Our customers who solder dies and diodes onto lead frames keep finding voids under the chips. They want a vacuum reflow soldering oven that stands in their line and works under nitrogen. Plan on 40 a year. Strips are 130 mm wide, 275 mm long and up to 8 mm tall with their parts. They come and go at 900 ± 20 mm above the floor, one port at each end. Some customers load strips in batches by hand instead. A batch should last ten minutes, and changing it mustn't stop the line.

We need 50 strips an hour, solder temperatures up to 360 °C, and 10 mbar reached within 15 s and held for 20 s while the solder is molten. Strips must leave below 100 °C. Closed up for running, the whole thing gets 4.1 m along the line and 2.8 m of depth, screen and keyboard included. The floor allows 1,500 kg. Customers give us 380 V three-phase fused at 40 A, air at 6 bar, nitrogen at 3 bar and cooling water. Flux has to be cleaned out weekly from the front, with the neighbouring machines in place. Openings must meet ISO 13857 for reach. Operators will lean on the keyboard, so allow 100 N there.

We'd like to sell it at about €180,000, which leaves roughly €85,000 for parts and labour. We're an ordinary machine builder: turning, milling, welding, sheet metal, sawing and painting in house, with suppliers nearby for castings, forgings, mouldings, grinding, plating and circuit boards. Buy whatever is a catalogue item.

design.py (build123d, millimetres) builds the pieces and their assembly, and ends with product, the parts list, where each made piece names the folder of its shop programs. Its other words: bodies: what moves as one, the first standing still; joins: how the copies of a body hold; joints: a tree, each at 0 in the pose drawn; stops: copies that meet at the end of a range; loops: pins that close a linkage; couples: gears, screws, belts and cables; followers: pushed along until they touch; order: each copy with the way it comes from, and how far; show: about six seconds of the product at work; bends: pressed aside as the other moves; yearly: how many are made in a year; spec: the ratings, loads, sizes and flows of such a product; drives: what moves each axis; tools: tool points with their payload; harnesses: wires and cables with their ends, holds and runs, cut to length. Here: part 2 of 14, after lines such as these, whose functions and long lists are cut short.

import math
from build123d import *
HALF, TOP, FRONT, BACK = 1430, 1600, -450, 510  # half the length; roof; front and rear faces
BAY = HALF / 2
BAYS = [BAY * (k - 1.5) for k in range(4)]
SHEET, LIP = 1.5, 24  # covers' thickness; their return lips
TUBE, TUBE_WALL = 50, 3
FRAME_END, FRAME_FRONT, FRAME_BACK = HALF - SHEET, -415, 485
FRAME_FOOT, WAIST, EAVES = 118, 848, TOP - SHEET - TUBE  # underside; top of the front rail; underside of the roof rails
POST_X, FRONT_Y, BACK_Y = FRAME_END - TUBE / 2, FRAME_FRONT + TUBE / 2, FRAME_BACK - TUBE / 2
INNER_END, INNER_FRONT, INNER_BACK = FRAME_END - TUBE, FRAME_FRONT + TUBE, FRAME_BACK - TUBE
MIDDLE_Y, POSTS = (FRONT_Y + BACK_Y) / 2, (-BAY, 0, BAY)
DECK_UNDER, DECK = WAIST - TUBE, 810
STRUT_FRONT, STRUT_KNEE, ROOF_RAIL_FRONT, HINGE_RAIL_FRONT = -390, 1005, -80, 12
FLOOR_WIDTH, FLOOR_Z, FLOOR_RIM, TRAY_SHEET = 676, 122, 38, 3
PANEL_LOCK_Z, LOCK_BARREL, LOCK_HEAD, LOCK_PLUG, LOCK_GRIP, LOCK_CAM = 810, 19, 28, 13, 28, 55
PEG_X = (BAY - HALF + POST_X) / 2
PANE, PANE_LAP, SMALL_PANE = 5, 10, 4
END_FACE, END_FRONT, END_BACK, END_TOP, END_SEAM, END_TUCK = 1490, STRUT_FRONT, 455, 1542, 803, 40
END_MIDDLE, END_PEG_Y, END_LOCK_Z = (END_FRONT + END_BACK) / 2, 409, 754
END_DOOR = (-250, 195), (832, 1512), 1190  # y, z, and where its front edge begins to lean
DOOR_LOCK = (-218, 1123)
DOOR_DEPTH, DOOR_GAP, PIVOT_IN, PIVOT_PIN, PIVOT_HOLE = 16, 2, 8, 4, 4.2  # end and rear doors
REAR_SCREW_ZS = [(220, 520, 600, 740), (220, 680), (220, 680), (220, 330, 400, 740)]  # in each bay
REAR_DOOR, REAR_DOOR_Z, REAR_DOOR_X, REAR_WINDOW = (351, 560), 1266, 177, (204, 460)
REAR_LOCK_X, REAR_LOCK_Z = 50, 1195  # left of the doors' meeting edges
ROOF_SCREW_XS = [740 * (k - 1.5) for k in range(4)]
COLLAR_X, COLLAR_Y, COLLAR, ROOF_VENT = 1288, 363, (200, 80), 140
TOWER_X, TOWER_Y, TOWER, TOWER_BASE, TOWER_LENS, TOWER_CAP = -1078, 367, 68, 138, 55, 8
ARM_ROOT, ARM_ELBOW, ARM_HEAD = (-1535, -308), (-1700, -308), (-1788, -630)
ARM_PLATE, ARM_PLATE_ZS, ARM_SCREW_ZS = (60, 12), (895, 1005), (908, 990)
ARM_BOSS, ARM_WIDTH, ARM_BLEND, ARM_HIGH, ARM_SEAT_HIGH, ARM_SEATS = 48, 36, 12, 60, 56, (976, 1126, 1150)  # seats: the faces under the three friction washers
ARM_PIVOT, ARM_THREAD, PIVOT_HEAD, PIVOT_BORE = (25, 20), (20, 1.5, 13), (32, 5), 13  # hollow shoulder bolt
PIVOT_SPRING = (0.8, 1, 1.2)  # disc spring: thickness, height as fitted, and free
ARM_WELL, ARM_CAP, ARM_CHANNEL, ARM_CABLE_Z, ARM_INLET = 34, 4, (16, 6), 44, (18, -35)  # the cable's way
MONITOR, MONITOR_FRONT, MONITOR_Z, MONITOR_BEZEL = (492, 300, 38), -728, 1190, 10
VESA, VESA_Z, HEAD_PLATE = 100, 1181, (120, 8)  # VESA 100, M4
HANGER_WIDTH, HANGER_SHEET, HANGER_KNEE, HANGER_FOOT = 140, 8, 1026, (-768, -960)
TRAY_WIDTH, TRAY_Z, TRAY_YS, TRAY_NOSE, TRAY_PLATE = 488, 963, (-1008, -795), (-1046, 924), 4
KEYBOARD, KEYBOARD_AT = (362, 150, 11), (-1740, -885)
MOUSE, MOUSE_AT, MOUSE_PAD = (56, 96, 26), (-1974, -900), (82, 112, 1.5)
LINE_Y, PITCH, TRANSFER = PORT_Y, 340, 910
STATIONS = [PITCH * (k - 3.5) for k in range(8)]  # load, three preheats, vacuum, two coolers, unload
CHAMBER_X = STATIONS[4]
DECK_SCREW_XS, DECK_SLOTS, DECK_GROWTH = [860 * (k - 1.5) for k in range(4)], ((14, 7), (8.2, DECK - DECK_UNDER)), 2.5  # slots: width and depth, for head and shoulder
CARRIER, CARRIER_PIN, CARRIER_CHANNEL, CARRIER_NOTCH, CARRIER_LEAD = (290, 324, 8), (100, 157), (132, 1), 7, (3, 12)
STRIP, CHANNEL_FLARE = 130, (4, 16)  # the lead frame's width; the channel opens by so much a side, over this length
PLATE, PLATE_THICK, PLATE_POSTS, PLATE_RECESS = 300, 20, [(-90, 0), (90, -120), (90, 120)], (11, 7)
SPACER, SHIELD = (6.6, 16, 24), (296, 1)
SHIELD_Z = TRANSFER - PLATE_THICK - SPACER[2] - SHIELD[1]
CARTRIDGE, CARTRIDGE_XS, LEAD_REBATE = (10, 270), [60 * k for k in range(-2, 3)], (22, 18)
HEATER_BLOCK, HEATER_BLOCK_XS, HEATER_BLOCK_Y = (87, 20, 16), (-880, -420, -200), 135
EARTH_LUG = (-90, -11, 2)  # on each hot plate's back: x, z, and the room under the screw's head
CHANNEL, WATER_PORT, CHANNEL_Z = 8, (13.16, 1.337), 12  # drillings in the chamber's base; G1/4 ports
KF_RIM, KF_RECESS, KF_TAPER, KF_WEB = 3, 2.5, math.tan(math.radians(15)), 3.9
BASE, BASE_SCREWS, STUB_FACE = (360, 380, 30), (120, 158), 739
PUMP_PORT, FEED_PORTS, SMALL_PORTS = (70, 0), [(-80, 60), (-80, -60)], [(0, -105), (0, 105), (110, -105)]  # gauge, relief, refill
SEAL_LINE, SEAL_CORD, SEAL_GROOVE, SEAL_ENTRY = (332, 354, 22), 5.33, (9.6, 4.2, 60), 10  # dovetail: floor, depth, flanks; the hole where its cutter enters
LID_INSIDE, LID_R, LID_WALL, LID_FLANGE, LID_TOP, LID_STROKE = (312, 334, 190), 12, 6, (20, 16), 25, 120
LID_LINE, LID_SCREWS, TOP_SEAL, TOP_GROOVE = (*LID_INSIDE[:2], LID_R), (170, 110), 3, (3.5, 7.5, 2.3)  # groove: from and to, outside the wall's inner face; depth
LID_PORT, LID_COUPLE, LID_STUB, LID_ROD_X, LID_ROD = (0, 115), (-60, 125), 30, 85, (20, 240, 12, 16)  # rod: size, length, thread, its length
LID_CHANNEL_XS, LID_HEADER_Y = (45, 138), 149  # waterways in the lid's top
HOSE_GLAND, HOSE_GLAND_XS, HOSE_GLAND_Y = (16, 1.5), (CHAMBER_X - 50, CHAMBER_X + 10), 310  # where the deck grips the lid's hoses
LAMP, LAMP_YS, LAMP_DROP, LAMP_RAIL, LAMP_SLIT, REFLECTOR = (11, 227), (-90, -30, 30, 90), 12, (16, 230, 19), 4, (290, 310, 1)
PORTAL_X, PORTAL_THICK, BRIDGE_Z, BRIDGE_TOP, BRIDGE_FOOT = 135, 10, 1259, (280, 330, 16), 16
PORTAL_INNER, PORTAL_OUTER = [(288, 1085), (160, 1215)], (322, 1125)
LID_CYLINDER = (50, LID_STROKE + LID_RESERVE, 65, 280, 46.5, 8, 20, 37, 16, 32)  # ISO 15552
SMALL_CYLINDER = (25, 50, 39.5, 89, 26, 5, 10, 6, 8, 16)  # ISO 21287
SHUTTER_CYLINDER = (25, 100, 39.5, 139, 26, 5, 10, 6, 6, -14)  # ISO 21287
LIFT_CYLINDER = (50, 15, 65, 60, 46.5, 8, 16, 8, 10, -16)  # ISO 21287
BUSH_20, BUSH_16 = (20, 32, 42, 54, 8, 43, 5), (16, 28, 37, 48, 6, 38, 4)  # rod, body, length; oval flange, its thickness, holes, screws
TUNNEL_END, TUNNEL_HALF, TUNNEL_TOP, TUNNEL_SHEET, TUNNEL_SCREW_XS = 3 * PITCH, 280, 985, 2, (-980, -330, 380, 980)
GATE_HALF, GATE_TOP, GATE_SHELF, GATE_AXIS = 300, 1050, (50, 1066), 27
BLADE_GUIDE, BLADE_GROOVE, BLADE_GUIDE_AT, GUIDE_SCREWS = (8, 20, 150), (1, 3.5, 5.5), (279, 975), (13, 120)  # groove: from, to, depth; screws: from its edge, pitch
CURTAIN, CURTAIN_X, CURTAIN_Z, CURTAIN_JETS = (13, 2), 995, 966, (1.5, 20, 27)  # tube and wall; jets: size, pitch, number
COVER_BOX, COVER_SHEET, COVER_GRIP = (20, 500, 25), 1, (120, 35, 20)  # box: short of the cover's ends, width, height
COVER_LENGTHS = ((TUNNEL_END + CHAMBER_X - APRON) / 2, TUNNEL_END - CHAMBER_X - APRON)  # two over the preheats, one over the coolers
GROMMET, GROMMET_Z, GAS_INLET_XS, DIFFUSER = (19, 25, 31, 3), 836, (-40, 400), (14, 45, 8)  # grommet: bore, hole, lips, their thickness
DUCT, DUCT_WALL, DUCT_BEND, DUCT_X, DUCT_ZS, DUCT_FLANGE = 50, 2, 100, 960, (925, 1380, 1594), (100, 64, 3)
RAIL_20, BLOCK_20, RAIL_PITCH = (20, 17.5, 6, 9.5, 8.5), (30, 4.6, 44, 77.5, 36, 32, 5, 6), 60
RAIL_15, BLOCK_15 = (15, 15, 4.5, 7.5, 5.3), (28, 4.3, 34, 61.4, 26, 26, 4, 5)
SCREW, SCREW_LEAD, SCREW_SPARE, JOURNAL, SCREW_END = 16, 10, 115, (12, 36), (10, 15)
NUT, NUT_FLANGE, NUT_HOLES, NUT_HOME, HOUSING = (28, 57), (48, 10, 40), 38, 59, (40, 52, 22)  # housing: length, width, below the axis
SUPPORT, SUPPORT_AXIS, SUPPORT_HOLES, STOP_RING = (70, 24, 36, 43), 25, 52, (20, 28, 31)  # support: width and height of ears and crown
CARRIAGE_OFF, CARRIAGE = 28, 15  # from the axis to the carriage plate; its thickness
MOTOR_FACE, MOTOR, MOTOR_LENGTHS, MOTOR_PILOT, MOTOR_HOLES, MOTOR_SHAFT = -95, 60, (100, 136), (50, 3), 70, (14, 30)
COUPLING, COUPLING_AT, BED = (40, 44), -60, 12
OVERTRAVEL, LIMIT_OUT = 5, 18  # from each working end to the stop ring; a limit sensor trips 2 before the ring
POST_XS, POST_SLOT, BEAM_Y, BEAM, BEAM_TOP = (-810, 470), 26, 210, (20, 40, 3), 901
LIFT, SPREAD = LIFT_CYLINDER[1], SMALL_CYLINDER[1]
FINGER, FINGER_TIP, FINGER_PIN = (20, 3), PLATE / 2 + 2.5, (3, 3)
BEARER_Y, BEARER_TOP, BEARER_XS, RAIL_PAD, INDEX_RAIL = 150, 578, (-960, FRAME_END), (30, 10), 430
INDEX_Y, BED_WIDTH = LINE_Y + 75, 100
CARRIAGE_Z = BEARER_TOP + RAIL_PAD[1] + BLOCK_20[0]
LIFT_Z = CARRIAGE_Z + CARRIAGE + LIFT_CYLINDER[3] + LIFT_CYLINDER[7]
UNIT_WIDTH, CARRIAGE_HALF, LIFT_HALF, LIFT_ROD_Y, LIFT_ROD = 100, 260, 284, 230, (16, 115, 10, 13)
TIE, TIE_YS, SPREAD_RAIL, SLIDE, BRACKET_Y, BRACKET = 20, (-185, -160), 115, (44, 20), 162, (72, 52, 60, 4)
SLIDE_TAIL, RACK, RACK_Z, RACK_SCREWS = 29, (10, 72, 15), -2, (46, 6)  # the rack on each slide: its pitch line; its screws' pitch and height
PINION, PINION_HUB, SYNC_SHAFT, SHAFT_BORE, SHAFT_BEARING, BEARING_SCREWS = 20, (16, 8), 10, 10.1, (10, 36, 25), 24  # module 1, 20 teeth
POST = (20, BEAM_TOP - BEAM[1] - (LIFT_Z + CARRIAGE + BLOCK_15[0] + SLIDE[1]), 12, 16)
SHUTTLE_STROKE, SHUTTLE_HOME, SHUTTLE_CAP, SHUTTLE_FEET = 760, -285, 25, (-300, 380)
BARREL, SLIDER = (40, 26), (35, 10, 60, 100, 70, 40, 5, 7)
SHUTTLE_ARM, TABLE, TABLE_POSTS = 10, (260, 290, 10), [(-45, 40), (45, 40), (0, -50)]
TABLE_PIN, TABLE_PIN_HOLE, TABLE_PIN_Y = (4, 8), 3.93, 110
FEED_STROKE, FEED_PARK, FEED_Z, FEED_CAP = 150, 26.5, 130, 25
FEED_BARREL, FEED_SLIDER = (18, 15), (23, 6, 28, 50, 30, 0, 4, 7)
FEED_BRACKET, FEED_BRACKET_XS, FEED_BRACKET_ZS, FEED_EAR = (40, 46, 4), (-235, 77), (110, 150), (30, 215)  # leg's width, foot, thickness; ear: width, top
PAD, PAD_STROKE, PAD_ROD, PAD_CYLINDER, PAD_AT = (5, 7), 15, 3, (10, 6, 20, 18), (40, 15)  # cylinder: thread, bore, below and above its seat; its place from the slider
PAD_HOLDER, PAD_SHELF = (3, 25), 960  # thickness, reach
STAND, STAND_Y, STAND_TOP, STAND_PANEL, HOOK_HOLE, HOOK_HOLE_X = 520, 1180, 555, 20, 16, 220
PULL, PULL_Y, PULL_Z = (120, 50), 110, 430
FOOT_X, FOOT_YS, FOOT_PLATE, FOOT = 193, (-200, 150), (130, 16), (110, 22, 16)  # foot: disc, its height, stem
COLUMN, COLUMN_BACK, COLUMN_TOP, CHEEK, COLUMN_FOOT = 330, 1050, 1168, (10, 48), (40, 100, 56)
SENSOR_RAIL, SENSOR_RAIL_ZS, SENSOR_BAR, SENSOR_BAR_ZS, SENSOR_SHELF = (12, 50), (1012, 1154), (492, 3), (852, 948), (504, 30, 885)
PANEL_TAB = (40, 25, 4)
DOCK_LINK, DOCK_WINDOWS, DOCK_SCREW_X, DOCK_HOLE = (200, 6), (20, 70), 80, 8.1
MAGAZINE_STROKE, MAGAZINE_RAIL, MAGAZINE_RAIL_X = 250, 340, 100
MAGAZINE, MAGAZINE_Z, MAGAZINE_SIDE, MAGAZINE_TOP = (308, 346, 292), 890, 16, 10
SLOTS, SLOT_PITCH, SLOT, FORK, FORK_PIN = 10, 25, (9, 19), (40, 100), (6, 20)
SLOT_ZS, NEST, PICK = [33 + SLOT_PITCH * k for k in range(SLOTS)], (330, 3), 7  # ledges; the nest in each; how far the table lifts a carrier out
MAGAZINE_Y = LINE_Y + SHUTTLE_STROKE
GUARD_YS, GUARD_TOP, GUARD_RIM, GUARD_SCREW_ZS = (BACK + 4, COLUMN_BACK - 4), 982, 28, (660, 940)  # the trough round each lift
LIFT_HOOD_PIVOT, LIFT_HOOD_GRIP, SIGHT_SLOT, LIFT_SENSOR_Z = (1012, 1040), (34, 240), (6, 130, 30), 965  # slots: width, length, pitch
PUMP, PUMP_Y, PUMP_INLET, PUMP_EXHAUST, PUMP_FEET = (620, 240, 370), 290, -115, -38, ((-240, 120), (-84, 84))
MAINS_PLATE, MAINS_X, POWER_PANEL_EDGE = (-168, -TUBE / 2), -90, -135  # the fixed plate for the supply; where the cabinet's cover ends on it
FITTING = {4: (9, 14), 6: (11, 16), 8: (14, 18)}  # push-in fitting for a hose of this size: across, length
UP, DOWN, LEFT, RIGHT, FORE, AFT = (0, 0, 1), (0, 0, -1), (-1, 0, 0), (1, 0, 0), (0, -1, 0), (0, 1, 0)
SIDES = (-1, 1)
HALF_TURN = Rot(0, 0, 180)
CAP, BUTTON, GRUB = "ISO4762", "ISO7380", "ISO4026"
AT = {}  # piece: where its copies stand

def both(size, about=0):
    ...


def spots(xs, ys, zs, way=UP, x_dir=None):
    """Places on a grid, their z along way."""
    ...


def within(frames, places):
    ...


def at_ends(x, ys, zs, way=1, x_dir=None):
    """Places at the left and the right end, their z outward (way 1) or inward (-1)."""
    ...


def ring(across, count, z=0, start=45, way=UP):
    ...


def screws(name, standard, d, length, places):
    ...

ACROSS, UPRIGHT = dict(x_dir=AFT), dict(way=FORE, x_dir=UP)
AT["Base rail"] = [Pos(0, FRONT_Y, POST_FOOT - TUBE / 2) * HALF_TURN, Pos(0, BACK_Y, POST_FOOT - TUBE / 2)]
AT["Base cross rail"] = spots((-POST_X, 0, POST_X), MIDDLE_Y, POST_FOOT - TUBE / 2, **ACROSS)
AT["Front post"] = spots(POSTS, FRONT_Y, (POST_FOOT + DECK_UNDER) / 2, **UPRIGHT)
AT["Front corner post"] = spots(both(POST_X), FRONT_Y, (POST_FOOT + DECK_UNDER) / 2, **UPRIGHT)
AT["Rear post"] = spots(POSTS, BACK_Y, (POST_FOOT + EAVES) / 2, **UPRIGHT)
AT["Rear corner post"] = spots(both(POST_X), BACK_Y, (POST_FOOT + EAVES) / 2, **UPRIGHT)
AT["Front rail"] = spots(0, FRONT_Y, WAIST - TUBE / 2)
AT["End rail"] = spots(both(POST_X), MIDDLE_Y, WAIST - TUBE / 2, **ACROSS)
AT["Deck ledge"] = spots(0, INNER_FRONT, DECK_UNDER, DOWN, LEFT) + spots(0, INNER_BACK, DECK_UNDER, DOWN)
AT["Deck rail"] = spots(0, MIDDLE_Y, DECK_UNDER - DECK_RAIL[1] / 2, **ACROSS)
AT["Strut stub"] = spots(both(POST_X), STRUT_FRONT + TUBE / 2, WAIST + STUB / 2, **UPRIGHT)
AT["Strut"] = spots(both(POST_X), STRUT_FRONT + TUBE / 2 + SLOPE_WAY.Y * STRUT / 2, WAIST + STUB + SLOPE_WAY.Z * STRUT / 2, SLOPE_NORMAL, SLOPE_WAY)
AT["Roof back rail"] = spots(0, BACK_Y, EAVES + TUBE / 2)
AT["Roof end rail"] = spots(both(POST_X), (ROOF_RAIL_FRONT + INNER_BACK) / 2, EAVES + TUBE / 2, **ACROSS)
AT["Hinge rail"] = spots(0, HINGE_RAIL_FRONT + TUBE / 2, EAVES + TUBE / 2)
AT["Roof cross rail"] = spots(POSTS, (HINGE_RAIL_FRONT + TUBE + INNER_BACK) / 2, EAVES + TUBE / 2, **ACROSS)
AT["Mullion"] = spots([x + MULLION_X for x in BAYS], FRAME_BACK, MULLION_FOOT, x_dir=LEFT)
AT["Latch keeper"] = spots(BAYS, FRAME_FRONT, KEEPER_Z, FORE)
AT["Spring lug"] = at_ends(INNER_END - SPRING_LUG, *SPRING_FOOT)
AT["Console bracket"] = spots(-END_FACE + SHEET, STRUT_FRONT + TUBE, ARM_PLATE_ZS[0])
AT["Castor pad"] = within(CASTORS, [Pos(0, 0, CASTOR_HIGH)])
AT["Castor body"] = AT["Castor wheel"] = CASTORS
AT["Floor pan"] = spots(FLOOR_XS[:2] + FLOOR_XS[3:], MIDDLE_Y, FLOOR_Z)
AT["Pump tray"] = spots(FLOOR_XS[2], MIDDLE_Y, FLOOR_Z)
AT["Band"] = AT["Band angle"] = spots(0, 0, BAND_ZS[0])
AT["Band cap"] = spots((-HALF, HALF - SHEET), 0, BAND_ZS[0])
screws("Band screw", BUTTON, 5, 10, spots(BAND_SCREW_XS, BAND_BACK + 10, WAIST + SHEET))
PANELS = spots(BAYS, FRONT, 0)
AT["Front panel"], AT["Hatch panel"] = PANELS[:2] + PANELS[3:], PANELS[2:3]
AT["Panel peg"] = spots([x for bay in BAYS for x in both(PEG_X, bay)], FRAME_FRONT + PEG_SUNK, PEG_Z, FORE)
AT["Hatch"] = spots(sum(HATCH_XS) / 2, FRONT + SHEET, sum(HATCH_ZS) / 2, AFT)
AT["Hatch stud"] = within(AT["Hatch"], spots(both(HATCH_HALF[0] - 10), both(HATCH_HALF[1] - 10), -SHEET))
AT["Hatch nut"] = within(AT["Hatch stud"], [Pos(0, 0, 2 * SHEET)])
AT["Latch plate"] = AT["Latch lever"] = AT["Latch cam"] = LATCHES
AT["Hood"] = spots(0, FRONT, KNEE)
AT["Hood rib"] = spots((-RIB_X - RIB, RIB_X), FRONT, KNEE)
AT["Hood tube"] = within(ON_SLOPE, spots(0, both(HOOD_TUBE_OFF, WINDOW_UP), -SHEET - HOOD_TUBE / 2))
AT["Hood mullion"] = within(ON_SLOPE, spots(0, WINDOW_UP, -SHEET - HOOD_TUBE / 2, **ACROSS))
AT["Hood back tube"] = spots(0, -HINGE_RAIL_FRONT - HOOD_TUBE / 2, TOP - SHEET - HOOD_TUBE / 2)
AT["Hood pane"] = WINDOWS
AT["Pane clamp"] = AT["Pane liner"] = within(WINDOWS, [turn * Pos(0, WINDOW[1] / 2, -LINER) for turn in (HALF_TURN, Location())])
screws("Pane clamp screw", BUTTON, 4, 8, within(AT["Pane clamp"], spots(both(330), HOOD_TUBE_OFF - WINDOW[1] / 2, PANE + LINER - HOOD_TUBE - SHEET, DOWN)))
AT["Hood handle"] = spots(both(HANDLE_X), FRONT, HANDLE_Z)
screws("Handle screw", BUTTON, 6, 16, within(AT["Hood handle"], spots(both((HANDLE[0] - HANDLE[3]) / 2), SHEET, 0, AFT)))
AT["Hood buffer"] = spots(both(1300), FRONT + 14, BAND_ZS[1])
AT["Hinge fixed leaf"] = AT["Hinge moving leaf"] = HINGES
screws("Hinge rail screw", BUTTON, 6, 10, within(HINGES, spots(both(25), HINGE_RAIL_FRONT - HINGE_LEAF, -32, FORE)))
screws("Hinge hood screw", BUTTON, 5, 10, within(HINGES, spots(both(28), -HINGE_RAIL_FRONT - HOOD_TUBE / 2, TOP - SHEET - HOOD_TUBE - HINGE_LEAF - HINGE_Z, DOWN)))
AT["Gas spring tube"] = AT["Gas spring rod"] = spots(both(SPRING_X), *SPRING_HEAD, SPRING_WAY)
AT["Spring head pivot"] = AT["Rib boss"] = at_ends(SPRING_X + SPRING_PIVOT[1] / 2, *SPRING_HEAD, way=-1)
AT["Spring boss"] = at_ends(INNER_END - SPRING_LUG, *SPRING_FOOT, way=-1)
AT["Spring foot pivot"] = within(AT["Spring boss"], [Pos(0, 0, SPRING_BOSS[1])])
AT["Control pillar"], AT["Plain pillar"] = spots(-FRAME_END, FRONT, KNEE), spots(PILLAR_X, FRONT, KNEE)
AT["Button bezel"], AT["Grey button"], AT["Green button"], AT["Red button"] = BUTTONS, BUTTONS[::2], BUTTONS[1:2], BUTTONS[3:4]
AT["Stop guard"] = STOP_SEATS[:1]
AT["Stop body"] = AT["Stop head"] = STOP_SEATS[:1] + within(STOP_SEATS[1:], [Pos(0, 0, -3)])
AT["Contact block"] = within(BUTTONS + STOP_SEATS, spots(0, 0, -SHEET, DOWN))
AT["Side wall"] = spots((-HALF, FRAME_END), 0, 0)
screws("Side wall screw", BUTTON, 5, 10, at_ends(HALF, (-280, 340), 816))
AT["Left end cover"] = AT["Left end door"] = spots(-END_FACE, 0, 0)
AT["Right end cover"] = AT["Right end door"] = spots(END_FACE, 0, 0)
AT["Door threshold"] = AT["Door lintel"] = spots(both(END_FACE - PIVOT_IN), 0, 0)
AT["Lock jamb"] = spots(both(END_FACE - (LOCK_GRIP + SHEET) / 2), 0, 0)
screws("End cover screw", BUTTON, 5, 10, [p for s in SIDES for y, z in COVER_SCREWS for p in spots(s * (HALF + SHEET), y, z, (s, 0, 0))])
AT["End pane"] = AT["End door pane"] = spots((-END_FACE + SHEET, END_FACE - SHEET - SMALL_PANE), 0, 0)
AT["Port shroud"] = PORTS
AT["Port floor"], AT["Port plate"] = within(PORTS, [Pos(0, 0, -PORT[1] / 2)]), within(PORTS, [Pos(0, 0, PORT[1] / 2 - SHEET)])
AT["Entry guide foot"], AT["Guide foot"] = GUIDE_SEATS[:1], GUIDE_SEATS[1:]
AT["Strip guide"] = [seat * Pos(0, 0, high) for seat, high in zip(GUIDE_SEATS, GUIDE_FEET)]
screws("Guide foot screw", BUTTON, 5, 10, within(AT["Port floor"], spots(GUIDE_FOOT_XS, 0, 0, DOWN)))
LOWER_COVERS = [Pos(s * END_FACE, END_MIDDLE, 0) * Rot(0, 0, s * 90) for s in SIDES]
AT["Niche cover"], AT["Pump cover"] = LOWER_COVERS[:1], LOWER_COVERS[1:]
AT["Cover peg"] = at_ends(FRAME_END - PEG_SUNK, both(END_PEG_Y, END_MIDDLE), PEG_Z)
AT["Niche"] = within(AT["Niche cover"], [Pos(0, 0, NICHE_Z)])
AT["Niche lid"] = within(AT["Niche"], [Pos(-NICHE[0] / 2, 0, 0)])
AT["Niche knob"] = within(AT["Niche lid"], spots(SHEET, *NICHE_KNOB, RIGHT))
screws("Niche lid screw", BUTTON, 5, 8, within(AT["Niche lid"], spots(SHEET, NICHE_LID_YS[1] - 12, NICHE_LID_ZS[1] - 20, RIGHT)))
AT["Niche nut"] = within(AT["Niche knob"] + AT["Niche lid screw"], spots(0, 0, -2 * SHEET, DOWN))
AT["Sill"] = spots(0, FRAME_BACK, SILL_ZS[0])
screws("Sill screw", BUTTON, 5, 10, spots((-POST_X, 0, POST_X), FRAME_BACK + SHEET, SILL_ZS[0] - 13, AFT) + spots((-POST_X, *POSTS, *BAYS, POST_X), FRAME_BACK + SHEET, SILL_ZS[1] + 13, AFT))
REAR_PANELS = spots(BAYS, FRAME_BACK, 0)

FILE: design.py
AT["Control rear panel"], AT["Power rear panel"], AT["Pump rear panel"], AT["Service rear panel"] = ([p] for p in REAR_PANELS)
AT["Drive rear panel"], AT["Supply rear panel"] = REAR_PANELS[:1], REAR_PANELS[3:]
REAR_SCREW_XS = [[POWER_PANEL_EDGE - 12 if -TUBE < x < 0 else x for x in both(PEG_X, bay)] for bay in BAYS]
screws("Rear panel screw", BUTTON, 5, 10, [p for xs, zs in zip(REAR_SCREW_XS, REAR_SCREW_ZS) for p in spots(xs, FRAME_BACK + SHEET, zs, AFT)])
AT["Locking rear door"] = spots([x - REAR_DOOR_X for x in BAYS], BACK, REAR_DOOR_Z, AFT, LEFT)  # x points to the pivots
AT["Plain rear door"] = spots([x + REAR_DOOR_X for x in BAYS], BACK, REAR_DOOR_Z, AFT, RIGHT)
REAR_DOORS = AT["Locking rear door"] + AT["Plain rear door"]
AT["Rear pane"] = within(REAR_DOORS, [Pos(0, 0, -SHEET - SMALL_PANE)])
# Each door's axis: x, y, and the z of its lower and upper edges. The two end doors come first.
DOOR_AXES = [(s * (END_FACE - PIVOT_IN), END_DOOR[0][1] - PIVOT_IN, *END_DOOR[1]) for s in SIDES]
DOOR_AXES += [(x + s * (REAR_DOOR_X + REAR_DOOR[0] / 2 - PIVOT_IN), BACK - PIVOT_IN, *both(REAR_DOOR[1] / 2, REAR_DOOR_Z)) for s in SIDES for x in BAYS]
AT["Pivot plunger"] = [spots(x, y, high - SHEET, DOWN)[0] for x, y, _, high in DOOR_AXES]
AT["Pivot pin"] = [Pos(x, y, low + SHEET) for x, y, low, _ in DOOR_AXES]
# Locks, x along the cam: four front panels, two lower covers, two end doors, four pairs of rear doors.
LOCKS = within(PANELS, spots(0, 0, PANEL_LOCK_Z, FORE, UP)) + within(LOWER_COVERS, spots(0, 0, END_LOCK_Z, FORE, UP))
LOCKS += at_ends(END_FACE, *DOOR_LOCK, x_dir=FORE) + spots([x - REAR_LOCK_X for x in BAYS], BACK, REAR_LOCK_Z, AFT)
AT["Lock barrel"] = AT["Lock plug"] = AT["Lock cam"] = LOCKS
AT["Roof"] = spots(0, BACK, TOP)
screws("Roof screw", BUTTON, 5, 10, spots(ROOF_SCREW_XS, (HINGE_RAIL_FRONT + TUBE / 2, BACK_Y), TOP))
AT["Exhaust collar"] = spots(both(COLLAR_X), COLLAR_Y, TOP)
AT["Tower base"] = spots(TOWER_X, TOWER_Y, TOP)
AT["Yellow lens"], AT["Green lens"], AT["Red lens"], AT["Tower cap"] = (spots(TOWER_X, TOWER_Y, TOP + TOWER_BASE + k * TOWER_LENS) for k in range(4))
TOWER_HOLES = ring(40, 3, way=DOWN)
screws("Tower screw", BUTTON, 4, 10, within(AT["Tower base"], within(TOWER_HOLES, [Pos(0, 0, SHEET)])))

# ---- Places: console
ARM_JOINTS = [Pos(*at, z) for at, z in zip((ARM_ROOT, ARM_ELBOW, ARM_HEAD), ARM_SEATS)]
AT["Friction washer"] = AT["Arm pivot"] = ARM_JOINTS
AT["Pivot spring"] = within(ARM_JOINTS, [Pos(0, 0, ARM_PIVOT[1] - PIVOT_SPRING[1])])
AT["Arm cap"] = within(ARM_JOINTS, [Pos(0, 0, 1 + ARM_HIGH)])
CONSOLE_INLET = spots(-END_FACE, ARM_ROOT[1], ARM_SEATS[0] + ARM_INLET[1], LEFT)
LOWER_REACH, UPPER_REACH, LOWER_RISE = math.dist(ARM_ROOT, ARM_ELBOW), math.dist(ARM_ELBOW, ARM_HEAD), ARM_SEATS[1] - ARM_SEATS[0] - 1
LOWER_WEB = [(0, 22), (LOWER_REACH, LOWER_RISE - 54), (LOWER_REACH, LOWER_RISE - 6), (LOWER_REACH - ARM_BOSS / 2, LOWER_RISE - 12),
             (ARM_BOSS / 2 - 6, ARM_HIGH + 22), (ARM_BOSS / 2 - 6, ARM_HIGH), (0, ARM_HIGH)]
LOWER_CHANNEL = [(10, ARM_CABLE_Z - 1), (LOWER_REACH - 5, LOWER_RISE - 32)]
UPPER_CHANNEL = [(10, ARM_CABLE_Z), (UPPER_REACH - 92, ARM_CABLE_Z), (UPPER_REACH - 68, ARM_CABLE_Z - 24), (UPPER_REACH - 68, -4)]
AT["Arm base"], AT["Monitor head"] = ARM_JOINTS[:1], [ARM_JOINTS[2] * Pos(0, 0, 1)]
AT["Lower arm"] = spots(*ARM_ROOT, ARM_SEATS[0] + 1, x_dir=Vector(ARM_ELBOW) - Vector(ARM_ROOT))
AT["Upper arm"] = spots(*ARM_ELBOW, ARM_SEATS[1] + 1, x_dir=Vector(ARM_HEAD) - Vector(ARM_ELBOW))
screws("Arm base screw", BUTTON, 8, 20, spots(-END_FACE - ARM_PLATE[1], ARM_ROOT[1], ARM_SCREW_ZS, LEFT))
MONITOR_BACK = MONITOR_FRONT + MONITOR[2]
AT["Monitor"] = AT["Monitor screen"] = spots(ARM_HEAD[0], MONITOR_BACK, MONITOR_Z, FORE)
MONITOR_SOCKET = spots(0, ARM_SEATS[2] + 1 + ARM_CABLE_Z - MONITOR_Z, 0, DOWN)
VESA_HOLES = spots(both(VESA / 2), both(VESA / 2, VESA_Z - MONITOR_Z), 0, DOWN)
screws("Monitor screw", CAP, 4, 25, within(AT["Monitor"], within(VESA_HOLES, [Pos(0, 0, HANGER_SHEET + HEAD_PLATE[1])])))
AT["Tray hanger"] = AT["Keyboard tray"] = spots(ARM_HEAD[0], 0, TRAY_Z)
AT["Keyboard"], AT["Mouse pad"], AT["Mouse"] = spots(*KEYBOARD_AT, TRAY_Z), spots(*MOUSE_AT, TRAY_Z), spots(*MOUSE_AT, TRAY_Z + MOUSE_PAD[2])

# ---- Places: stations
AT["Deck"] = spots(0, 0, DECK)
AT["Deck screw"] = spots(DECK_SCREW_XS, (INNER_FRONT + 22, INNER_BACK - 22), DECK_UNDER)
PLATES = spots(STATIONS[1:7], LINE_Y, TRANSFER)
AT["Hot plate"], AT["Cold plate"] = PLATES[:4], PLATES[4:]
AT["Heat shield"] = spots(STATIONS[1:5], LINE_Y, SHIELD_Z)
PLATE_SEATS = within(AT["Heat shield"], [Pos(*p) for p in PLATE_POSTS])
AT["Plate post"], AT["Chamber post"] = PLATE_SEATS[:-3], PLATE_SEATS[-3:]
AT["Cold plate post"] = within(AT["Cold plate"], [Pos(*p, -PLATE_THICK) for p in PLATE_POSTS])
AT["Ceramic spacer"] = within(PLATE_SEATS, [Pos(0, 0, SHIELD[1])])
screws("Plate screw", CAP, 6, 50, within(AT["Hot plate"], [Pos(*p, -7) for p in PLATE_POSTS]))
screws("Cold plate screw", CAP, 6, 25, within(AT["Cold plate"], [Pos(*p, -7) for p in PLATE_POSTS]))
CARTRIDGES = spots(CARTRIDGE_XS, PLATE / 2 - LEAD_REBATE[0], -PLATE_THICK / 2, AFT)
AT["Cartridge heater"], AT["Vacuum heater"] = within(AT["Hot plate"][:3], CARTRIDGES), within(AT["Hot plate"][3:], CARTRIDGES)
THERMOCOUPLES = spots(30, PLATE / 2 - LEAD_REBATE[0], -7, AFT)
AT["Thermocouple"] = within(AT["Hot plate"], THERMOCOUPLES)
screws("Plate earth screw", CAP, 5, 10, within(AT["Hot plate"], spots(EARTH_LUG[0], PLATE / 2 - LEAD_REBATE[0] + EARTH_LUG[2], EARTH_LUG[1], AFT)))
AT["Heater block"] = spots(HEATER_BLOCK_XS, HEATER_BLOCK_Y, DECK)
screws("Heater block screw", BUTTON, 4, 12, within(AT["Heater block"], spots(HEATER_BLOCK[0] / 2 + 6, 0, 5)))
AT["Cooling tube"] = within(AT["Cold plate"], [Pos(0, 0, CHANNEL / 2 - PLATE_THICK)])

# ---- Places: chamber and bridge
AT["Chamber base"] = spots(CHAMBER_X, LINE_Y, DECK)
screws("Chamber base screw", CAP, 8, 25, within(AT["Chamber base"], spots(*map(both, BASE_SCREWS), DECK_UNDER - DECK, DOWN)))
CHANNEL_MOUTHS, CHANNEL_PLUG = spots(both(SEAL_LINE[0] / 2), BASE[1] / 2, CHANNEL_Z, AFT), spots(BASE[0] / 2, -SEAL_LINE[1] / 2, CHANNEL_Z, RIGHT)
AT["Water fitting"], AT["Channel plug"] = within(AT["Chamber base"], CHANNEL_MOUTHS), within(AT["Chamber base"], CHANNEL_PLUG)
AT["Lid seal"] = within(AT["Chamber base"], [Pos(0, 0, BASE[2] - SEAL_GROOVE[1] + SEAL_CORD / 2)])
AT["Pump stub"], AT["Feed stub"], AT["Small stub"] = ([p for x, y in ports for p in spots(CHAMBER_X + x, LINE_Y + y, STUB_FACE, DOWN)] for ports in ([PUMP_PORT], FEED_PORTS, SMALL_PORTS))
LID = AT["Lid flange"] = spots(CHAMBER_X, LINE_Y, DECK + BASE[2] + LID_STROKE)
AT["Lid wall"] = within(LID, [Location(), HALF_TURN])
CEILING = AT["Lid top"] = AT["Lid rim"] = AT["Reflector"] = within(LID, [Pos(0, 0, LID_INSIDE[2])])
AT["Lid stub"] = within(CEILING, spots(*LID_PORT, LID_TOP + LID_STUB))
AT["Lid top seal"] = within(CEILING, [Pos(0, 0, -TOP_GROOVE[2] / 2)])
screws("Lid top screw", CAP, 6, 35, within(CEILING, spots(*map(both, LID_SCREWS), LID_TOP)))
AT["Lid thermocouple"] = within(CEILING, spots(*LID_COUPLE, LID_TOP))
LID_PORTS, LID_RETURNS = (spots(both(x), LID_INSIDE[1] / 2 + LID_FLANGE[0], LID_TOP / 2, AFT) for x in LID_CHANNEL_XS)
LID_HEADERS = at_ends(LID_INSIDE[0] / 2 + LID_FLANGE[0], LID_HEADER_Y, LID_TOP / 2) + at_ends(LID_INSIDE[0] / 2 + LID_FLANGE[0], -LID_HEADER_Y, LID_TOP / 2)[1:]
LID_DRILLINGS = [(CHANNEL, LID_PORTS[0].position.Y + LID_HEADER_Y + 6, LID_PORTS + LID_RETURNS), (WATER_PORT[0], 12, LID_PORTS), (10, 8, LID_RETURNS + LID_HEADERS),  # size, depth, mouths; plugs M10 x 1
                 (CHANNEL - 1, LID_HEADERS[1].position.X - LID_CHANNEL_XS[0], LID_HEADERS[:2]), (CHANNEL - 1, LID_HEADERS[1].position.X + LID_CHANNEL_XS[1], LID_HEADERS[2:])]
AT["Water fitting"] += within(CEILING, LID_PORTS)
AT["Channel plug"] += within(CEILING, LID_RETURNS + LID_HEADERS)
AT["Hose gland"] = spots(HOSE_GLAND_XS, HOSE_GLAND_Y, DECK)
AT["Lamp"] = within(CEILING, spots(0, LAMP_YS, -LAMP_DROP, RIGHT))
AT["Lamp rail"] = within(CEILING, [turn * Pos(LAMP[1] / 2 + 1, 0, -REFLECTOR[2]) for turn in (HALF_TURN, Location())])
screws("Lamp rail screw", CAP, 5, 25, within(AT["Lamp rail"], spots(0, both(60), 6 - LAMP_RAIL[2], DOWN)))
AT["Lid rod"] = within(CEILING, spots(both(LID_ROD_X), 0, LID_TOP))
AT["Floating joint"] = within(CEILING, spots(0, 0, LID_TOP))
AT["Portal"] = spots(both(PORTAL_X, CHAMBER_X), LINE_Y, DECK)
AT["Bridge foot"] = spots(CHAMBER_X, both((PORTAL_INNER[0][0] + PORTAL_OUTER[0]) / 2, LINE_Y), DECK)
screws("Bridge screw", CAP, 8, 25, within(AT["Bridge foot"], spots(both(110), 0, BRIDGE_FOOT)))
AT["Bridge top"] = spots(CHAMBER_X, LINE_Y, BRIDGE_Z)
AT["Lid bush"] = within(AT["Bridge top"], spots(both(LID_ROD_X), 0, BRIDGE_TOP[2], **ACROSS))
screws("Lid bush screw", CAP, 5, 20, within(AT["Lid bush"][:1], spots(both(BUSH_20[5] / 2), 0, BUSH_20[4])))
AT["Floating bush screw"] = within(AT["Lid bush"][1:], spots(both(BUSH_20[5] / 2), 0, 0))
AT["Lid cylinder"] = AT["Lid piston"] = within(AT["Bridge top"], spots(0, 0, BRIDGE_TOP[2], DOWN, AFT))
FLOAT_LENGTH = BRIDGE_Z + BRIDGE_TOP[2] - LID_CYLINDER[7] - AT["Floating joint"][0].position.Z


def cylinder_holes(size, z=0, way=UP):
    return spots(both(size[4] / 2), both(size[4] / 2), z, way)


screws("Lid cylinder screw", CAP, 8, 25, within(AT["Lid cylinder"], cylinder_holes(LID_CYLINDER, BRIDGE_TOP[2])))

# ---- Places: tunnel
AT["Front tunnel wall"] = AT["Rear tunnel wall"] = spots(0, LINE_Y, DECK)
GATES = AT["Tunnel end"] = [Pos(-TUNNEL_END, LINE_Y, 0) * HALF_TURN, Pos(TUNNEL_END, LINE_Y, 0)]  # x points outward
screws("Tunnel screw", BUTTON, 5, 10, spots(TUNNEL_SCREW_XS, both(TUNNEL_HALF + 15, LINE_Y), DECK + TUNNEL_SHEET) + within(GATES, spots(-13, both(200), DECK + TUNNEL_SHEET)))
AT["Shutter cylinder"] = AT["Shutter piston"] = spots(both(TUNNEL_END + GATE_AXIS), LINE_Y, GATE_SHELF[1] + TUNNEL_SHEET, DOWN, AFT)
screws("Shutter cylinder screw", BUTTON, 5, 10, within(AT["Shutter cylinder"], cylinder_holes(SHUTTER_CYLINDER, TUNNEL_SHEET)[::3]))
SHUTTER_TOP = GATE_SHELF[1] + TUNNEL_SHEET - SHUTTER_CYLINDER[7]
BLADES = within(GATES, [Pos(GATE_AXIS, 0, SHUTTER_TOP)])
AT["Load shutter"], AT["Unload shutter"] = BLADES[:1], BLADES[1:]
screws("Shutter screw", BUTTON, 6, 10, within(BLADES, spots(0, 0, -TUNNEL_SHEET, DOWN)))
AT["Shutter guide"] = within(GATES, [spots(TUNNEL_SHEET, s * BLADE_GUIDE_AT[0], BLADE_GUIDE_AT[1], RIGHT, (0, 0, -s))[0] for s in SIDES])  # y points away from the blade
screws("Shutter guide screw", BUTTON, 4, 12, within(AT["Shutter guide"], spots(both(GUIDE_SCREWS[1] / 2), GUIDE_SCREWS[0], BLADE_GUIDE[0])))
AT["Tunnel cover"] = spots([k * COVER_LENGTHS[0] - TUNNEL_END for k in (0.5, 1.5)], LINE_Y, TUNNEL_TOP)
AT["Cooler cover"] = spots(TUNNEL_END - COVER_LENGTHS[1] / 2, LINE_Y, TUNNEL_TOP)
AT["Cover board"] = AT["Cover box"] = within(AT["Tunnel cover"], [Pos(0, 0, SHEET)])
AT["Cooler board"] = AT["Cooler box"] = within(AT["Cooler cover"], [Pos(0, 0, SHEET)])
AT["Cover grip"] = within(AT["Cover box"] + AT["Cooler box"], [Pos(0, 0, COVER_BOX[2] + COVER_SHEET)])
AT["Lid apron"] = within(spots(CHAMBER_X, LINE_Y, TUNNEL_TOP), [HALF_TURN, Location()])
screws("Lid apron screw", BUTTON, 4, 6, within(AT["Lid apron"], spots(100, both(TUNNEL_HALF - 12), SHEET)))
AT["Left duct"], AT["Right duct"] = (spots(x, LINE_Y + TUNNEL_HALF + TUNNEL_SHEET, DUCT_ZS[0]) for x in both(DUCT_X))
AT["Duct flange"] = within(AT["Left duct"] + AT["Right duct"], spots(0, 0, 0, AFT))
AT["Duct stay"] = spots(both(COLLAR_X), INNER_BACK, EAVES + TUBE / 2)
AT["Wall grommet"] = spots(HEATER_BLOCK_XS, LINE_Y + TUNNEL_HALF, GROMMET_Z, AFT)
AT["Gas inlet"] = spots(GAS_INLET_XS, LINE_Y + TUNNEL_HALF + TUNNEL_SHEET, TUNNEL_TOP - 25, AFT)
AT["Gas diffuser"] = within(AT["Gas inlet"], spots(0, 0, -TUNNEL_SHEET, DOWN))
AT["Gas curtain"] = spots(both(CURTAIN_X), LINE_Y, CURTAIN_Z)
AT["Gas inlet"] += within(AT["Gas curtain"], spots(0, TUNNEL_HALF + TUNNEL_SHEET, 0, AFT))
AT["Curtain plug"] = within(AT["Gas curtain"], spots(0, -TUNNEL_HALF - TUNNEL_SHEET, 0, FORE))
screws("Duct screw", BUTTON, 4, 8, within(AT["Duct flange"], spots(both(40), 0, DUCT_FLANGE[2])) + within(AT["Duct stay"], spots(DUCT / 2 + 18, -TUNNEL_SHEET, 0, FORE)))

# ---- Places: the three ball screw axes (index, left and right magazine); x along the screw, z away from the bed
def rail_holes(length, z=0):
    count = int((length - 50) // RAIL_PITCH) + 1
    return spots([RAIL_PITCH * (k - (count - 1) / 2) for k in range(count)], 0, z)


def block_holes(size, above=0):
    return spots(both(size[4] / 2), sorted({*both(size[5] / 2)}), size[0] + above)


TRAVELS = (PITCH + 2 * OVERTRAVEL, MAGAZINE_STROKE, MAGAZINE_STROKE)
AXES = spots(POST_XS[0] - OVERTRAVEL - NUT_HOME, INDEX_Y, CARRIAGE_Z - CARRIAGE_OFF)
AXES += spots(both(STATIONS[-1]), COLUMN_BACK - BED - SUPPORT_AXIS, STAND_TOP - MOTOR_FACE, **UPRIGHT)
SHOULDERS = AT["Fixed support"] = AT["Fixed bearing"] = within(AXES, spots(0, 0, 0, RIGHT))
AT["Index screw"], AT["Magazine screw"] = SHOULDERS[:1], SHOULDERS[1:]
AT["Free support"] = AT["Free bearing"] = [axis * spots(travel + SCREW_SPARE, 0, 0, LEFT, FORE)[0] for axis, travel in zip(AXES, TRAVELS)]
AT["Stop ring"] = within(AT["Fixed support"] + AT["Free support"], [Pos(0, 0, -2)])
SUPPORT_EARS = SUPPORT[1] - SUPPORT_AXIS
screws("Support screw", CAP, 8, 35, within(AT["Fixed support"], spots(both(SUPPORT_HOLES / 2), SUPPORT_EARS, -14, AFT)) + within(AT["Free support"], spots(both(SUPPORT_HOLES / 2), SUPPORT_EARS, -12, AFT)))

AT["Nut housing"] = [axis * Pos(NUT_HOME + run, 0, 0) for axis, run in zip(AXES, (OVERTRAVEL, *TRAVELS[1:]))]
NUTS = within(AT["Nut housing"], spots(-HOUSING[0] / 2, 0, 0, LEFT))
AT["Index nut"], AT["Magazine nut"] = NUTS[:1], NUTS[1:]
screws("Ball nut screw", CAP, 5, 20, within(NUTS, ring(NUT_HOLES, 4, NUT_FLANGE[1])))
screws("Housing screw", CAP, 6, 20, within(AT["Nut housing"], spots(6, both(20), CARRIAGE_OFF + 8)))
AT["Coupling"] = within(SHOULDERS, [Pos(0, 0, COUPLING_AT)])
MOTORS = within(SHOULDERS, [Pos(0, 0, MOTOR_FACE)])
AT["Index motor"] = AT["Index motor shaft"] = AT["Motor plate"] = MOTORS[:1]
AT["Magazine motor"] = AT["Magazine motor shaft"] = MOTORS[1:]


def motor_sockets(length):
    """Power and encoder, facing away from the shaft."""
    return spots(both(11), -MOTOR / 2 - 11, 2 - length, DOWN)


screws("Motor screw", CAP, 5, 16, within(MOTORS, ring(MOTOR_HOLES, 4, -8, way=DOWN)))
screws("Motor plate screw", CAP, 6, 25, within(AT["Motor plate"], spots(both(40), -SUPPORT_AXIS - BED / 2, 0, DOWN)))

# ---- Places: walking beam
AT["Middle cross rail"] = spots((-BAY, 0, POST_X), MIDDLE_Y, BEARER_TOP - 1.5 * TUBE, **ACROSS)
AT["Bearer"] = spots(sum(BEARER_XS) / 2, both(BEARER_Y, LINE_Y), BEARER_TOP - TUBE / 2)
AT["Screw bed"] = AXES[:1]
AT["Rail pad"] = AT["Index rail"] = spots([x + PITCH / 2 for x in POST_XS], both(BEARER_Y, LINE_Y), BEARER_TOP + RAIL_PAD[1])
screws("Index rail screw", CAP, 5, 16, within(AT["Index rail"], rail_holes(INDEX_RAIL, RAIL_20[1] - RAIL_20[4])))
AT["Index block"] = within(AT["Index rail"], [Pos(-PITCH / 2, 0, 0)])
screws("Index block screw", CAP, 5, 12, within(AT["Index block"], block_holes(BLOCK_20, 7)))
AT["Carriage plate"], AT["Lift plate"] = spots(POST_XS, LINE_Y, CARRIAGE_Z), spots(POST_XS, LINE_Y, LIFT_Z)
AT["Lift cylinder"] = AT["Lift piston"] = within(AT["Lift plate"], [Pos(0, 0, -LIFT_CYLINDER[7])])
screws("Lift cylinder screw", CAP, 8, 25, within(AT["Carriage plate"], cylinder_holes(LIFT_CYLINDER, 0, DOWN)[::3]))
screws("Lift piston screw", CAP, 10, 30, within(AT["Lift plate"], spots(0, 0, CARRIAGE)))
AT["Lift bush"] = within(AT["Carriage plate"], spots(0, both(LIFT_ROD_Y), CARRIAGE))
screws("Lift bush screw", CAP, 4, 16, within(AT["Lift bush"], spots(both(BUSH_16[5] / 2), 0, BUSH_16[4])))
AT["Lift rod"] = within(AT["Lift plate"], spots(0, both(LIFT_ROD_Y), 0, DOWN))
TIE_HALF = (POST_XS[1] - POST_XS[0]) / 2 - 10
AT["Carriage tie"] = spots(sum(POST_XS) / 2, LINE_Y + TIE_YS[0], CARRIAGE_Z + CARRIAGE)
AT["Lift tie"] = spots(sum(POST_XS) / 2, LINE_Y + TIE_YS[1], LIFT_Z, DOWN)
TIE_HOLES = spots(sorted(both(TIE_HALF - 10) + both(TIE_HALF - 30)), 0, TIE)
screws("Tie screw", CAP, 6, 30, within(AT["Carriage tie"] + AT["Lift tie"], TIE_HOLES))
SPREADS = [plate * Pos(0, 0, CARRIAGE) * turn for turn in (HALF_TURN, Location()) for plate in AT["Lift plate"]]  # two in front, two behind; y points outward
SPREAD_Z = BLOCK_15[0] + SLIDE[1] / 2
AT["Spread rail"], AT["Spread block"] = (within(SPREADS, spots(0, y, 0, **ACROSS)) for y in (BEAM_Y + SPREAD / 2, BEAM_Y))
screws("Spread rail screw", CAP, 4, 20, within(AT["Spread rail"], rail_holes(SPREAD_RAIL, RAIL_15[1] - RAIL_15[4])))
screws("Slide screw", CAP, 4, 16, within(AT["Spread block"], block_holes(BLOCK_15, 12)))
AT["Cylinder bracket"] = within(SPREADS[1::2], [Pos(0, BRACKET_Y, 0)])
screws("Bracket screw", CAP, 5, 12, within(AT["Cylinder bracket"], spots(both(BRACKET[0] / 2 - 7), 15 - BRACKET[1], BRACKET[3])))
AT["Spread cylinder"] = AT["Spread piston"] = [seat * spots(0, -BRACKET[3], SPREAD_Z, AFT, (LEFT, RIGHT)[k])[0] for k, seat in enumerate(AT["Cylinder bracket"])]
screws("Spread cylinder screw", CAP, 5, 12, within(AT["Spread cylinder"], cylinder_holes(SMALL_CYLINDER, BRACKET[3])[::3]))
AT["Slide"] = within(SPREADS, [Pos(0, BEAM_Y, BLOCK_15[0])])
AT["Beam post"] = within(AT["Slide"], [Pos(0, 0, SLIDE[1])])
AT["Beam screw"] = within(AT["Beam post"], [Pos(0, 0, POST[1])])
# The cylinder moves a beam's right slide, and a shaft with a pinion at each end takes the left one along; z points along it to its middle, x up
SYNC_Z = LIFT_Z + CARRIAGE + BLOCK_15[0] + RACK_Z - PINION / 2
SLIDE_SIDES = [(s, x + way[0] * SLIDE[0] / 2, way) for s in SIDES for x, way in zip(POST_XS, (RIGHT, LEFT))]
AT["Pinion"] = [spots(x, LINE_Y + s * (BEAM_Y + SPREAD / 2), SYNC_Z, way, UP)[0] for s, x, way in SLIDE_SIDES]
AT["Rack"] = [spots(x, LINE_Y + s * BEAM_Y, SYNC_Z + PINION / 2, way, UP)[0] for s, x, way in SLIDE_SIDES]
screws("Rack screw", CAP, 4, 20, within(AT["Rack"], spots(RACK_SCREWS[1] - RACK_Z, both(RACK_SCREWS[0] / 2), RACK[0])))
AT["Pinion pin"] = within(AT["Pinion"], spots(-PINION_HUB[0] / 2, 0, RACK[0] + PINION_HUB[1] / 2, RIGHT))
AT["Sync shaft"] = spots(sum(POST_XS) / 2, both(BEAM_Y + SPREAD / 2, LINE_Y), SYNC_Z)
AT["Shaft bearing"] = within(AT["Pinion"], spots(LIFT_Z + CARRIAGE - SYNC_Z, 0, RACK[0] + PINION_HUB[1] + 0.5 + SHAFT_BEARING[0] / 2, RIGHT, UP))
screws("Shaft bearing screw", CAP, 4, 35, within(AT["Shaft bearing"], spots(0, both(BEARING_SCREWS / 2), SHAFT_BEARING[2])))
AT["Beam"] = spots(0, both(BEAM_Y, LINE_Y), BEAM_TOP)
FINGER_XS = [x + PITCH / 2 for x in STATIONS[:-1]]
AT["Finger plate"] = [beam * Pos(-PITCH / 2, 0, 0) * turn for beam, turn in zip(AT["Beam"], (HALF_TURN, Location()))]
AT["Finger pin"] = within(AT["Finger plate"], [Pos(x + CARRIER_PIN[0], CARRIER_PIN[1] - BEAM_Y, FINGER[1]) for x in FINGER_XS])

# ---- Places: shuttles
AT["Shuttle cylinder"] = AT["Shuttle slider"] = spots(both(STATIONS[-1]), SHUTTLE_HOME, DECK, **ACROSS)
screws("Shuttle foot screw", CAP, 5, 12, within(AT["Shuttle cylinder"], spots([y - SHUTTLE_HOME for y in SHUTTLE_FEET], both(36), 5)))
AT["Shuttle arm"] = spots(both(STATIONS[-1]), LINE_Y, DECK + SLIDER[0])
screws("Shuttle arm screw", BUTTON, 5, 16, within(AT["Shuttle slider"], block_holes(SLIDER, SHUTTLE_ARM)))
AT["Shuttle table"] = spots(both(STATIONS[-1]), LINE_Y, TRANSFER - TABLE[2])
AT["Table post"] = within(AT["Shuttle table"], [Pos(*p) for p in TABLE_POSTS])
screws("Table screw", CAP, 6, 12, within(AT["Table post"], [Pos(0, 0, TABLE[2] - 6.5)]))
AT["Table pin"] = within(AT["Shuttle table"], spots(0, both(TABLE_PIN_Y), TABLE[2]))

# ---- Places: strip feeders; x points outward, and each is parked at its door with the pad up
FEED_FACE = (PAD[0] - STRIP) / 2 - PAD_AT[1] - FEED_SLIDER[0]
AT["Feeder bracket"] = [Pos(s * POST_X, LINE_Y, WAIST) * turn * Pos(0, FEED_FACE, 0) for s, turn in zip(SIDES, (HALF_TURN, Location()))]
screws("Feeder foot screw", BUTTON, 6, 10, within(AT["Feeder bracket"], spots(0, (-18, -37), FEED_BRACKET[2])))
AT["Feed cylinder"] = AT["Feed slider"] = within(AT["Feeder bracket"], spots(FEED_PARK, 0, FEED_Z, AFT, LEFT))  # x along the stroke, y up
FEED_CAP_XS = both((FEED_STROKE + FEED_SLIDER[3] + FEED_CAP) / 2, FEED_STROKE / 2)
FEED_MOUTHS = spots(both(6, FEED_CAP_XS[1]), FEED_SLIDER[2] / 2 + FITTING[4][1], 14, AFT)
FEED_SWITCHES = spots((20, FEED_STROKE - 20), FEED_BARREL[0] / 2 + 5, 4, AFT)
screws("Feed cylinder screw", CAP, 4, 20, within(AT["Feed cylinder"], spots(FEED_CAP_XS, -7, 20 - FEED_BRACKET[2])))
AT["Pad holder"] = within(AT["Feeder bracket"], [Pos(FEED_PARK, FEED_SLIDER[0], PAD_SHELF - WAIST)])
screws("Pad holder screw", BUTTON, 4, 8, within(AT["Feed slider"], block_holes(FEED_SLIDER, PAD_HOLDER[0])))
AT["Pad cylinder"] = AT["Pad piston"] = within(AT["Pad holder"], [Pos(*PAD_AT)])
PAD_MOUTH, PAD_DROP = spots(0, 0, PAD_CYLINDER[3] + FITTING[4][1]), PAD_SHELF - PAD_STROKE - AT["Strip guide"][1].position.Z - SHEET

# ---- Places: magazine lifts
STANDS, STAND_LEG = spots(both(STATIONS[-1]), STAND_Y, 0), (STAND - TUBE) / 2
STAND_ZS = (FRAME_FOOT + TUBE / 2, STAND_TOP - TUBE / 2)
AT["Stand lower rail"], AT["Stand upper rail"] = (within(STANDS, spots(0, both(STAND_LEG), z)) for z in STAND_ZS)
AT["Stand side rail"] = within(STANDS, spots(both(STAND_LEG), 0, STAND_ZS, **ACROSS))
AT["Stand leg"] = within(STANDS, spots(both(STAND_LEG), both(STAND_LEG), sum(STAND_ZS) / 2, **UPRIGHT))
AT["Foot plate"] = within(STANDS, [turn * Pos(0, STAND / 2, FRAME_FOOT) for turn in (HALF_TURN, Location())])
AT["Stand back"] = within(STANDS, [Pos(0, STAND / 2, 0)])
AT["Levelling foot"] = within(STANDS, spots(both(FOOT_X), FOOT_YS, 0))
AT["Stand top"] = within(STANDS, [Pos(0, 0, STAND_TOP)])
screws("Stand top screw", CAP, 6, 10, within(AT["Stand top"], spots(both(150), both(STAND_LEG), BED - 7)))
AT["Stand panel"] = at_ends(STATIONS[-1] + STAND / 2 + STAND_PANEL, STAND_Y, sum(STAND_ZS) / 2, x_dir=UP)
AT["Stand panel tab"] = within(AT["Stand panel"], spots(0, both(STAND / 2 - SHEET - PANEL_TAB[1] / 2), -STAND_PANEL))
screws("Stand panel screw", CAP, 5, 60, within(AT["Stand panel tab"], spots(0, 0, -TUBE, DOWN)))
AT["Recessed pull"] = within(AT["Stand panel"], spots(PULL_Z - sum(STAND_ZS) / 2, both(PULL_Y), 0, **ACROSS))
DOCK_YS = (BACK_Y, STAND_Y - STAND_LEG)
AT["Dock link"] = spots(both(STATIONS[-1]), sum(DOCK_YS) / 2, FRAME_FOOT)
AT["Dock screw"] = within(AT["Dock link"], spots(both(DOCK_SCREW_X), both((DOCK_YS[1] - DOCK_YS[0]) / 2), 0, DOWN))
COLUMNS = AT["Column plate"] = spots(both(STATIONS[-1]), COLUMN_BACK, STAND_TOP + BED)
COLUMN_HIGH = COLUMN_TOP - STAND_TOP - BED
AT["Column cheek"] = within(COLUMNS, spots(both((COLUMN - CHEEK[0]) / 2), -BED, 0))
AT["Column foot"] = within(COLUMNS, spots(both((COLUMN + COLUMN_FOOT[0]) / 2), 0, 0))
screws("Column screw", CAP, 8, 30, within(AT["Column foot"], spots(0, (-65, -15), -BED, DOWN)))
AT["Sensor rail"] = within(COLUMNS, spots(both((COLUMN + SENSOR_RAIL[0]) / 2), 0, SENSOR_RAIL_ZS[0] - STAND_TOP - BED))
AT["Sensor bar"] = spots(both(STATIONS[-1]), COLUMN_BACK, SENSOR_BAR_ZS[0])
AT["Sensor shelf"] = spots(both(STATIONS[-1]), COLUMN_BACK + SENSOR_BAR[1], SENSOR_SHELF[2])
screws("Sensor bar screw", BUTTON, 5, 10, within(AT["Sensor bar"], spots(both(130), SENSOR_BAR[1], 70, AFT)))
AT["Column pad"] = AT["Magazine rail"] = within(AXES[1:], spots(NUT_HOME + MAGAZINE_STROKE / 2, both(MAGAZINE_RAIL_X), CARRIAGE_OFF - BLOCK_20[0]))
screws("Magazine rail screw", CAP, 5, 16, within(AT["Magazine rail"], rail_holes(MAGAZINE_RAIL, RAIL_20[1] - RAIL_20[4])))
AT["Magazine block"] = within(AT["Magazine rail"], [Pos(MAGAZINE_STROKE / 2, 0, 0)])
screws("Magazine block screw", CAP, 5, 12, within(AT["Magazine block"], block_holes(BLOCK_20, 7)))
FORK_ROOT = COLUMN_BACK - BED - SUPPORT_AXIS - CARRIAGE_OFF - CARRIAGE - MAGAZINE_Y
MAGAZINES = spots(both(STATIONS[-1]), MAGAZINE_Y, MAGAZINE_Z)
AT["Fork plate"] = within(MAGAZINES, [Pos(0, FORK_ROOT, 0)])
AT["Fork"] = within(MAGAZINES, spots(both((MAGAZINE[0] - MAGAZINE_SIDE) / 2), 0, 0))
screws("Fork screw", CAP, 8, 30, within(AT["Fork"], spots(0, FORK_ROOT + CARRIAGE, (15 - FORK[0], FORK[1] - FORK[0] - 15), AFT)))
AT["Fork pin"] = within(AT["Fork"], [Pos(0, 0, -12)])
AT["Magazine side"] = within(MAGAZINES, [turn * Pos(MAGAZINE[0] / 2, 0, 0) for turn in (HALF_TURN, Location())])
AT["Magazine top"] = within(MAGAZINES, [Pos(0, 0, MAGAZINE[2])])
screws("Magazine top screw", CAP, 5, 12, within(AT["Magazine top"], spots(both((MAGAZINE[0] - MAGAZINE_SIDE) / 2), both(120), MAGAZINE_TOP - 5.5)))
LIFT_GUARDS = AT["Guard trough"] = AT["Guard side"] = AT["Lift hood"] = spots(both(STATIONS[-1]), 0, 0)
screws("Guard screw", BUTTON, 5, 10, within(LIFT_GUARDS, at_ends(COLUMN / 2 + SHEET, COLUMN_BACK - BED - CHEEK[1] / 2, GUARD_SCREW_ZS)))
AT["Lift hood pivot"] = within(LIFT_GUARDS, at_ends(COLUMN / 2 + SENSOR_RAIL[0], *LIFT_HOOD_PIVOT))
# Carriers: seven on the line, and the last of the batch in the left magazine.
AT["Carrier"] = spots(STATIONS[:-1], LINE_Y, TRANSFER) + [MAGAZINES[0] * Pos(0, 0, SLOT_ZS[-1])]

# ---- Places: vacuum line; a flange's z points out of its face
def facing(flanges):
    return within(flanges, spots(0, 0, KF_WEB, DOWN))

TRAP_AT = (CHAMBER_X + PUMP_PORT[0], LINE_Y + PUMP_PORT[1])
AT["Pump"] = spots(TRAP_AT[0] - PUMP_INLET, PUMP_Y, FLOOR_Z + TRAY_SHEET)
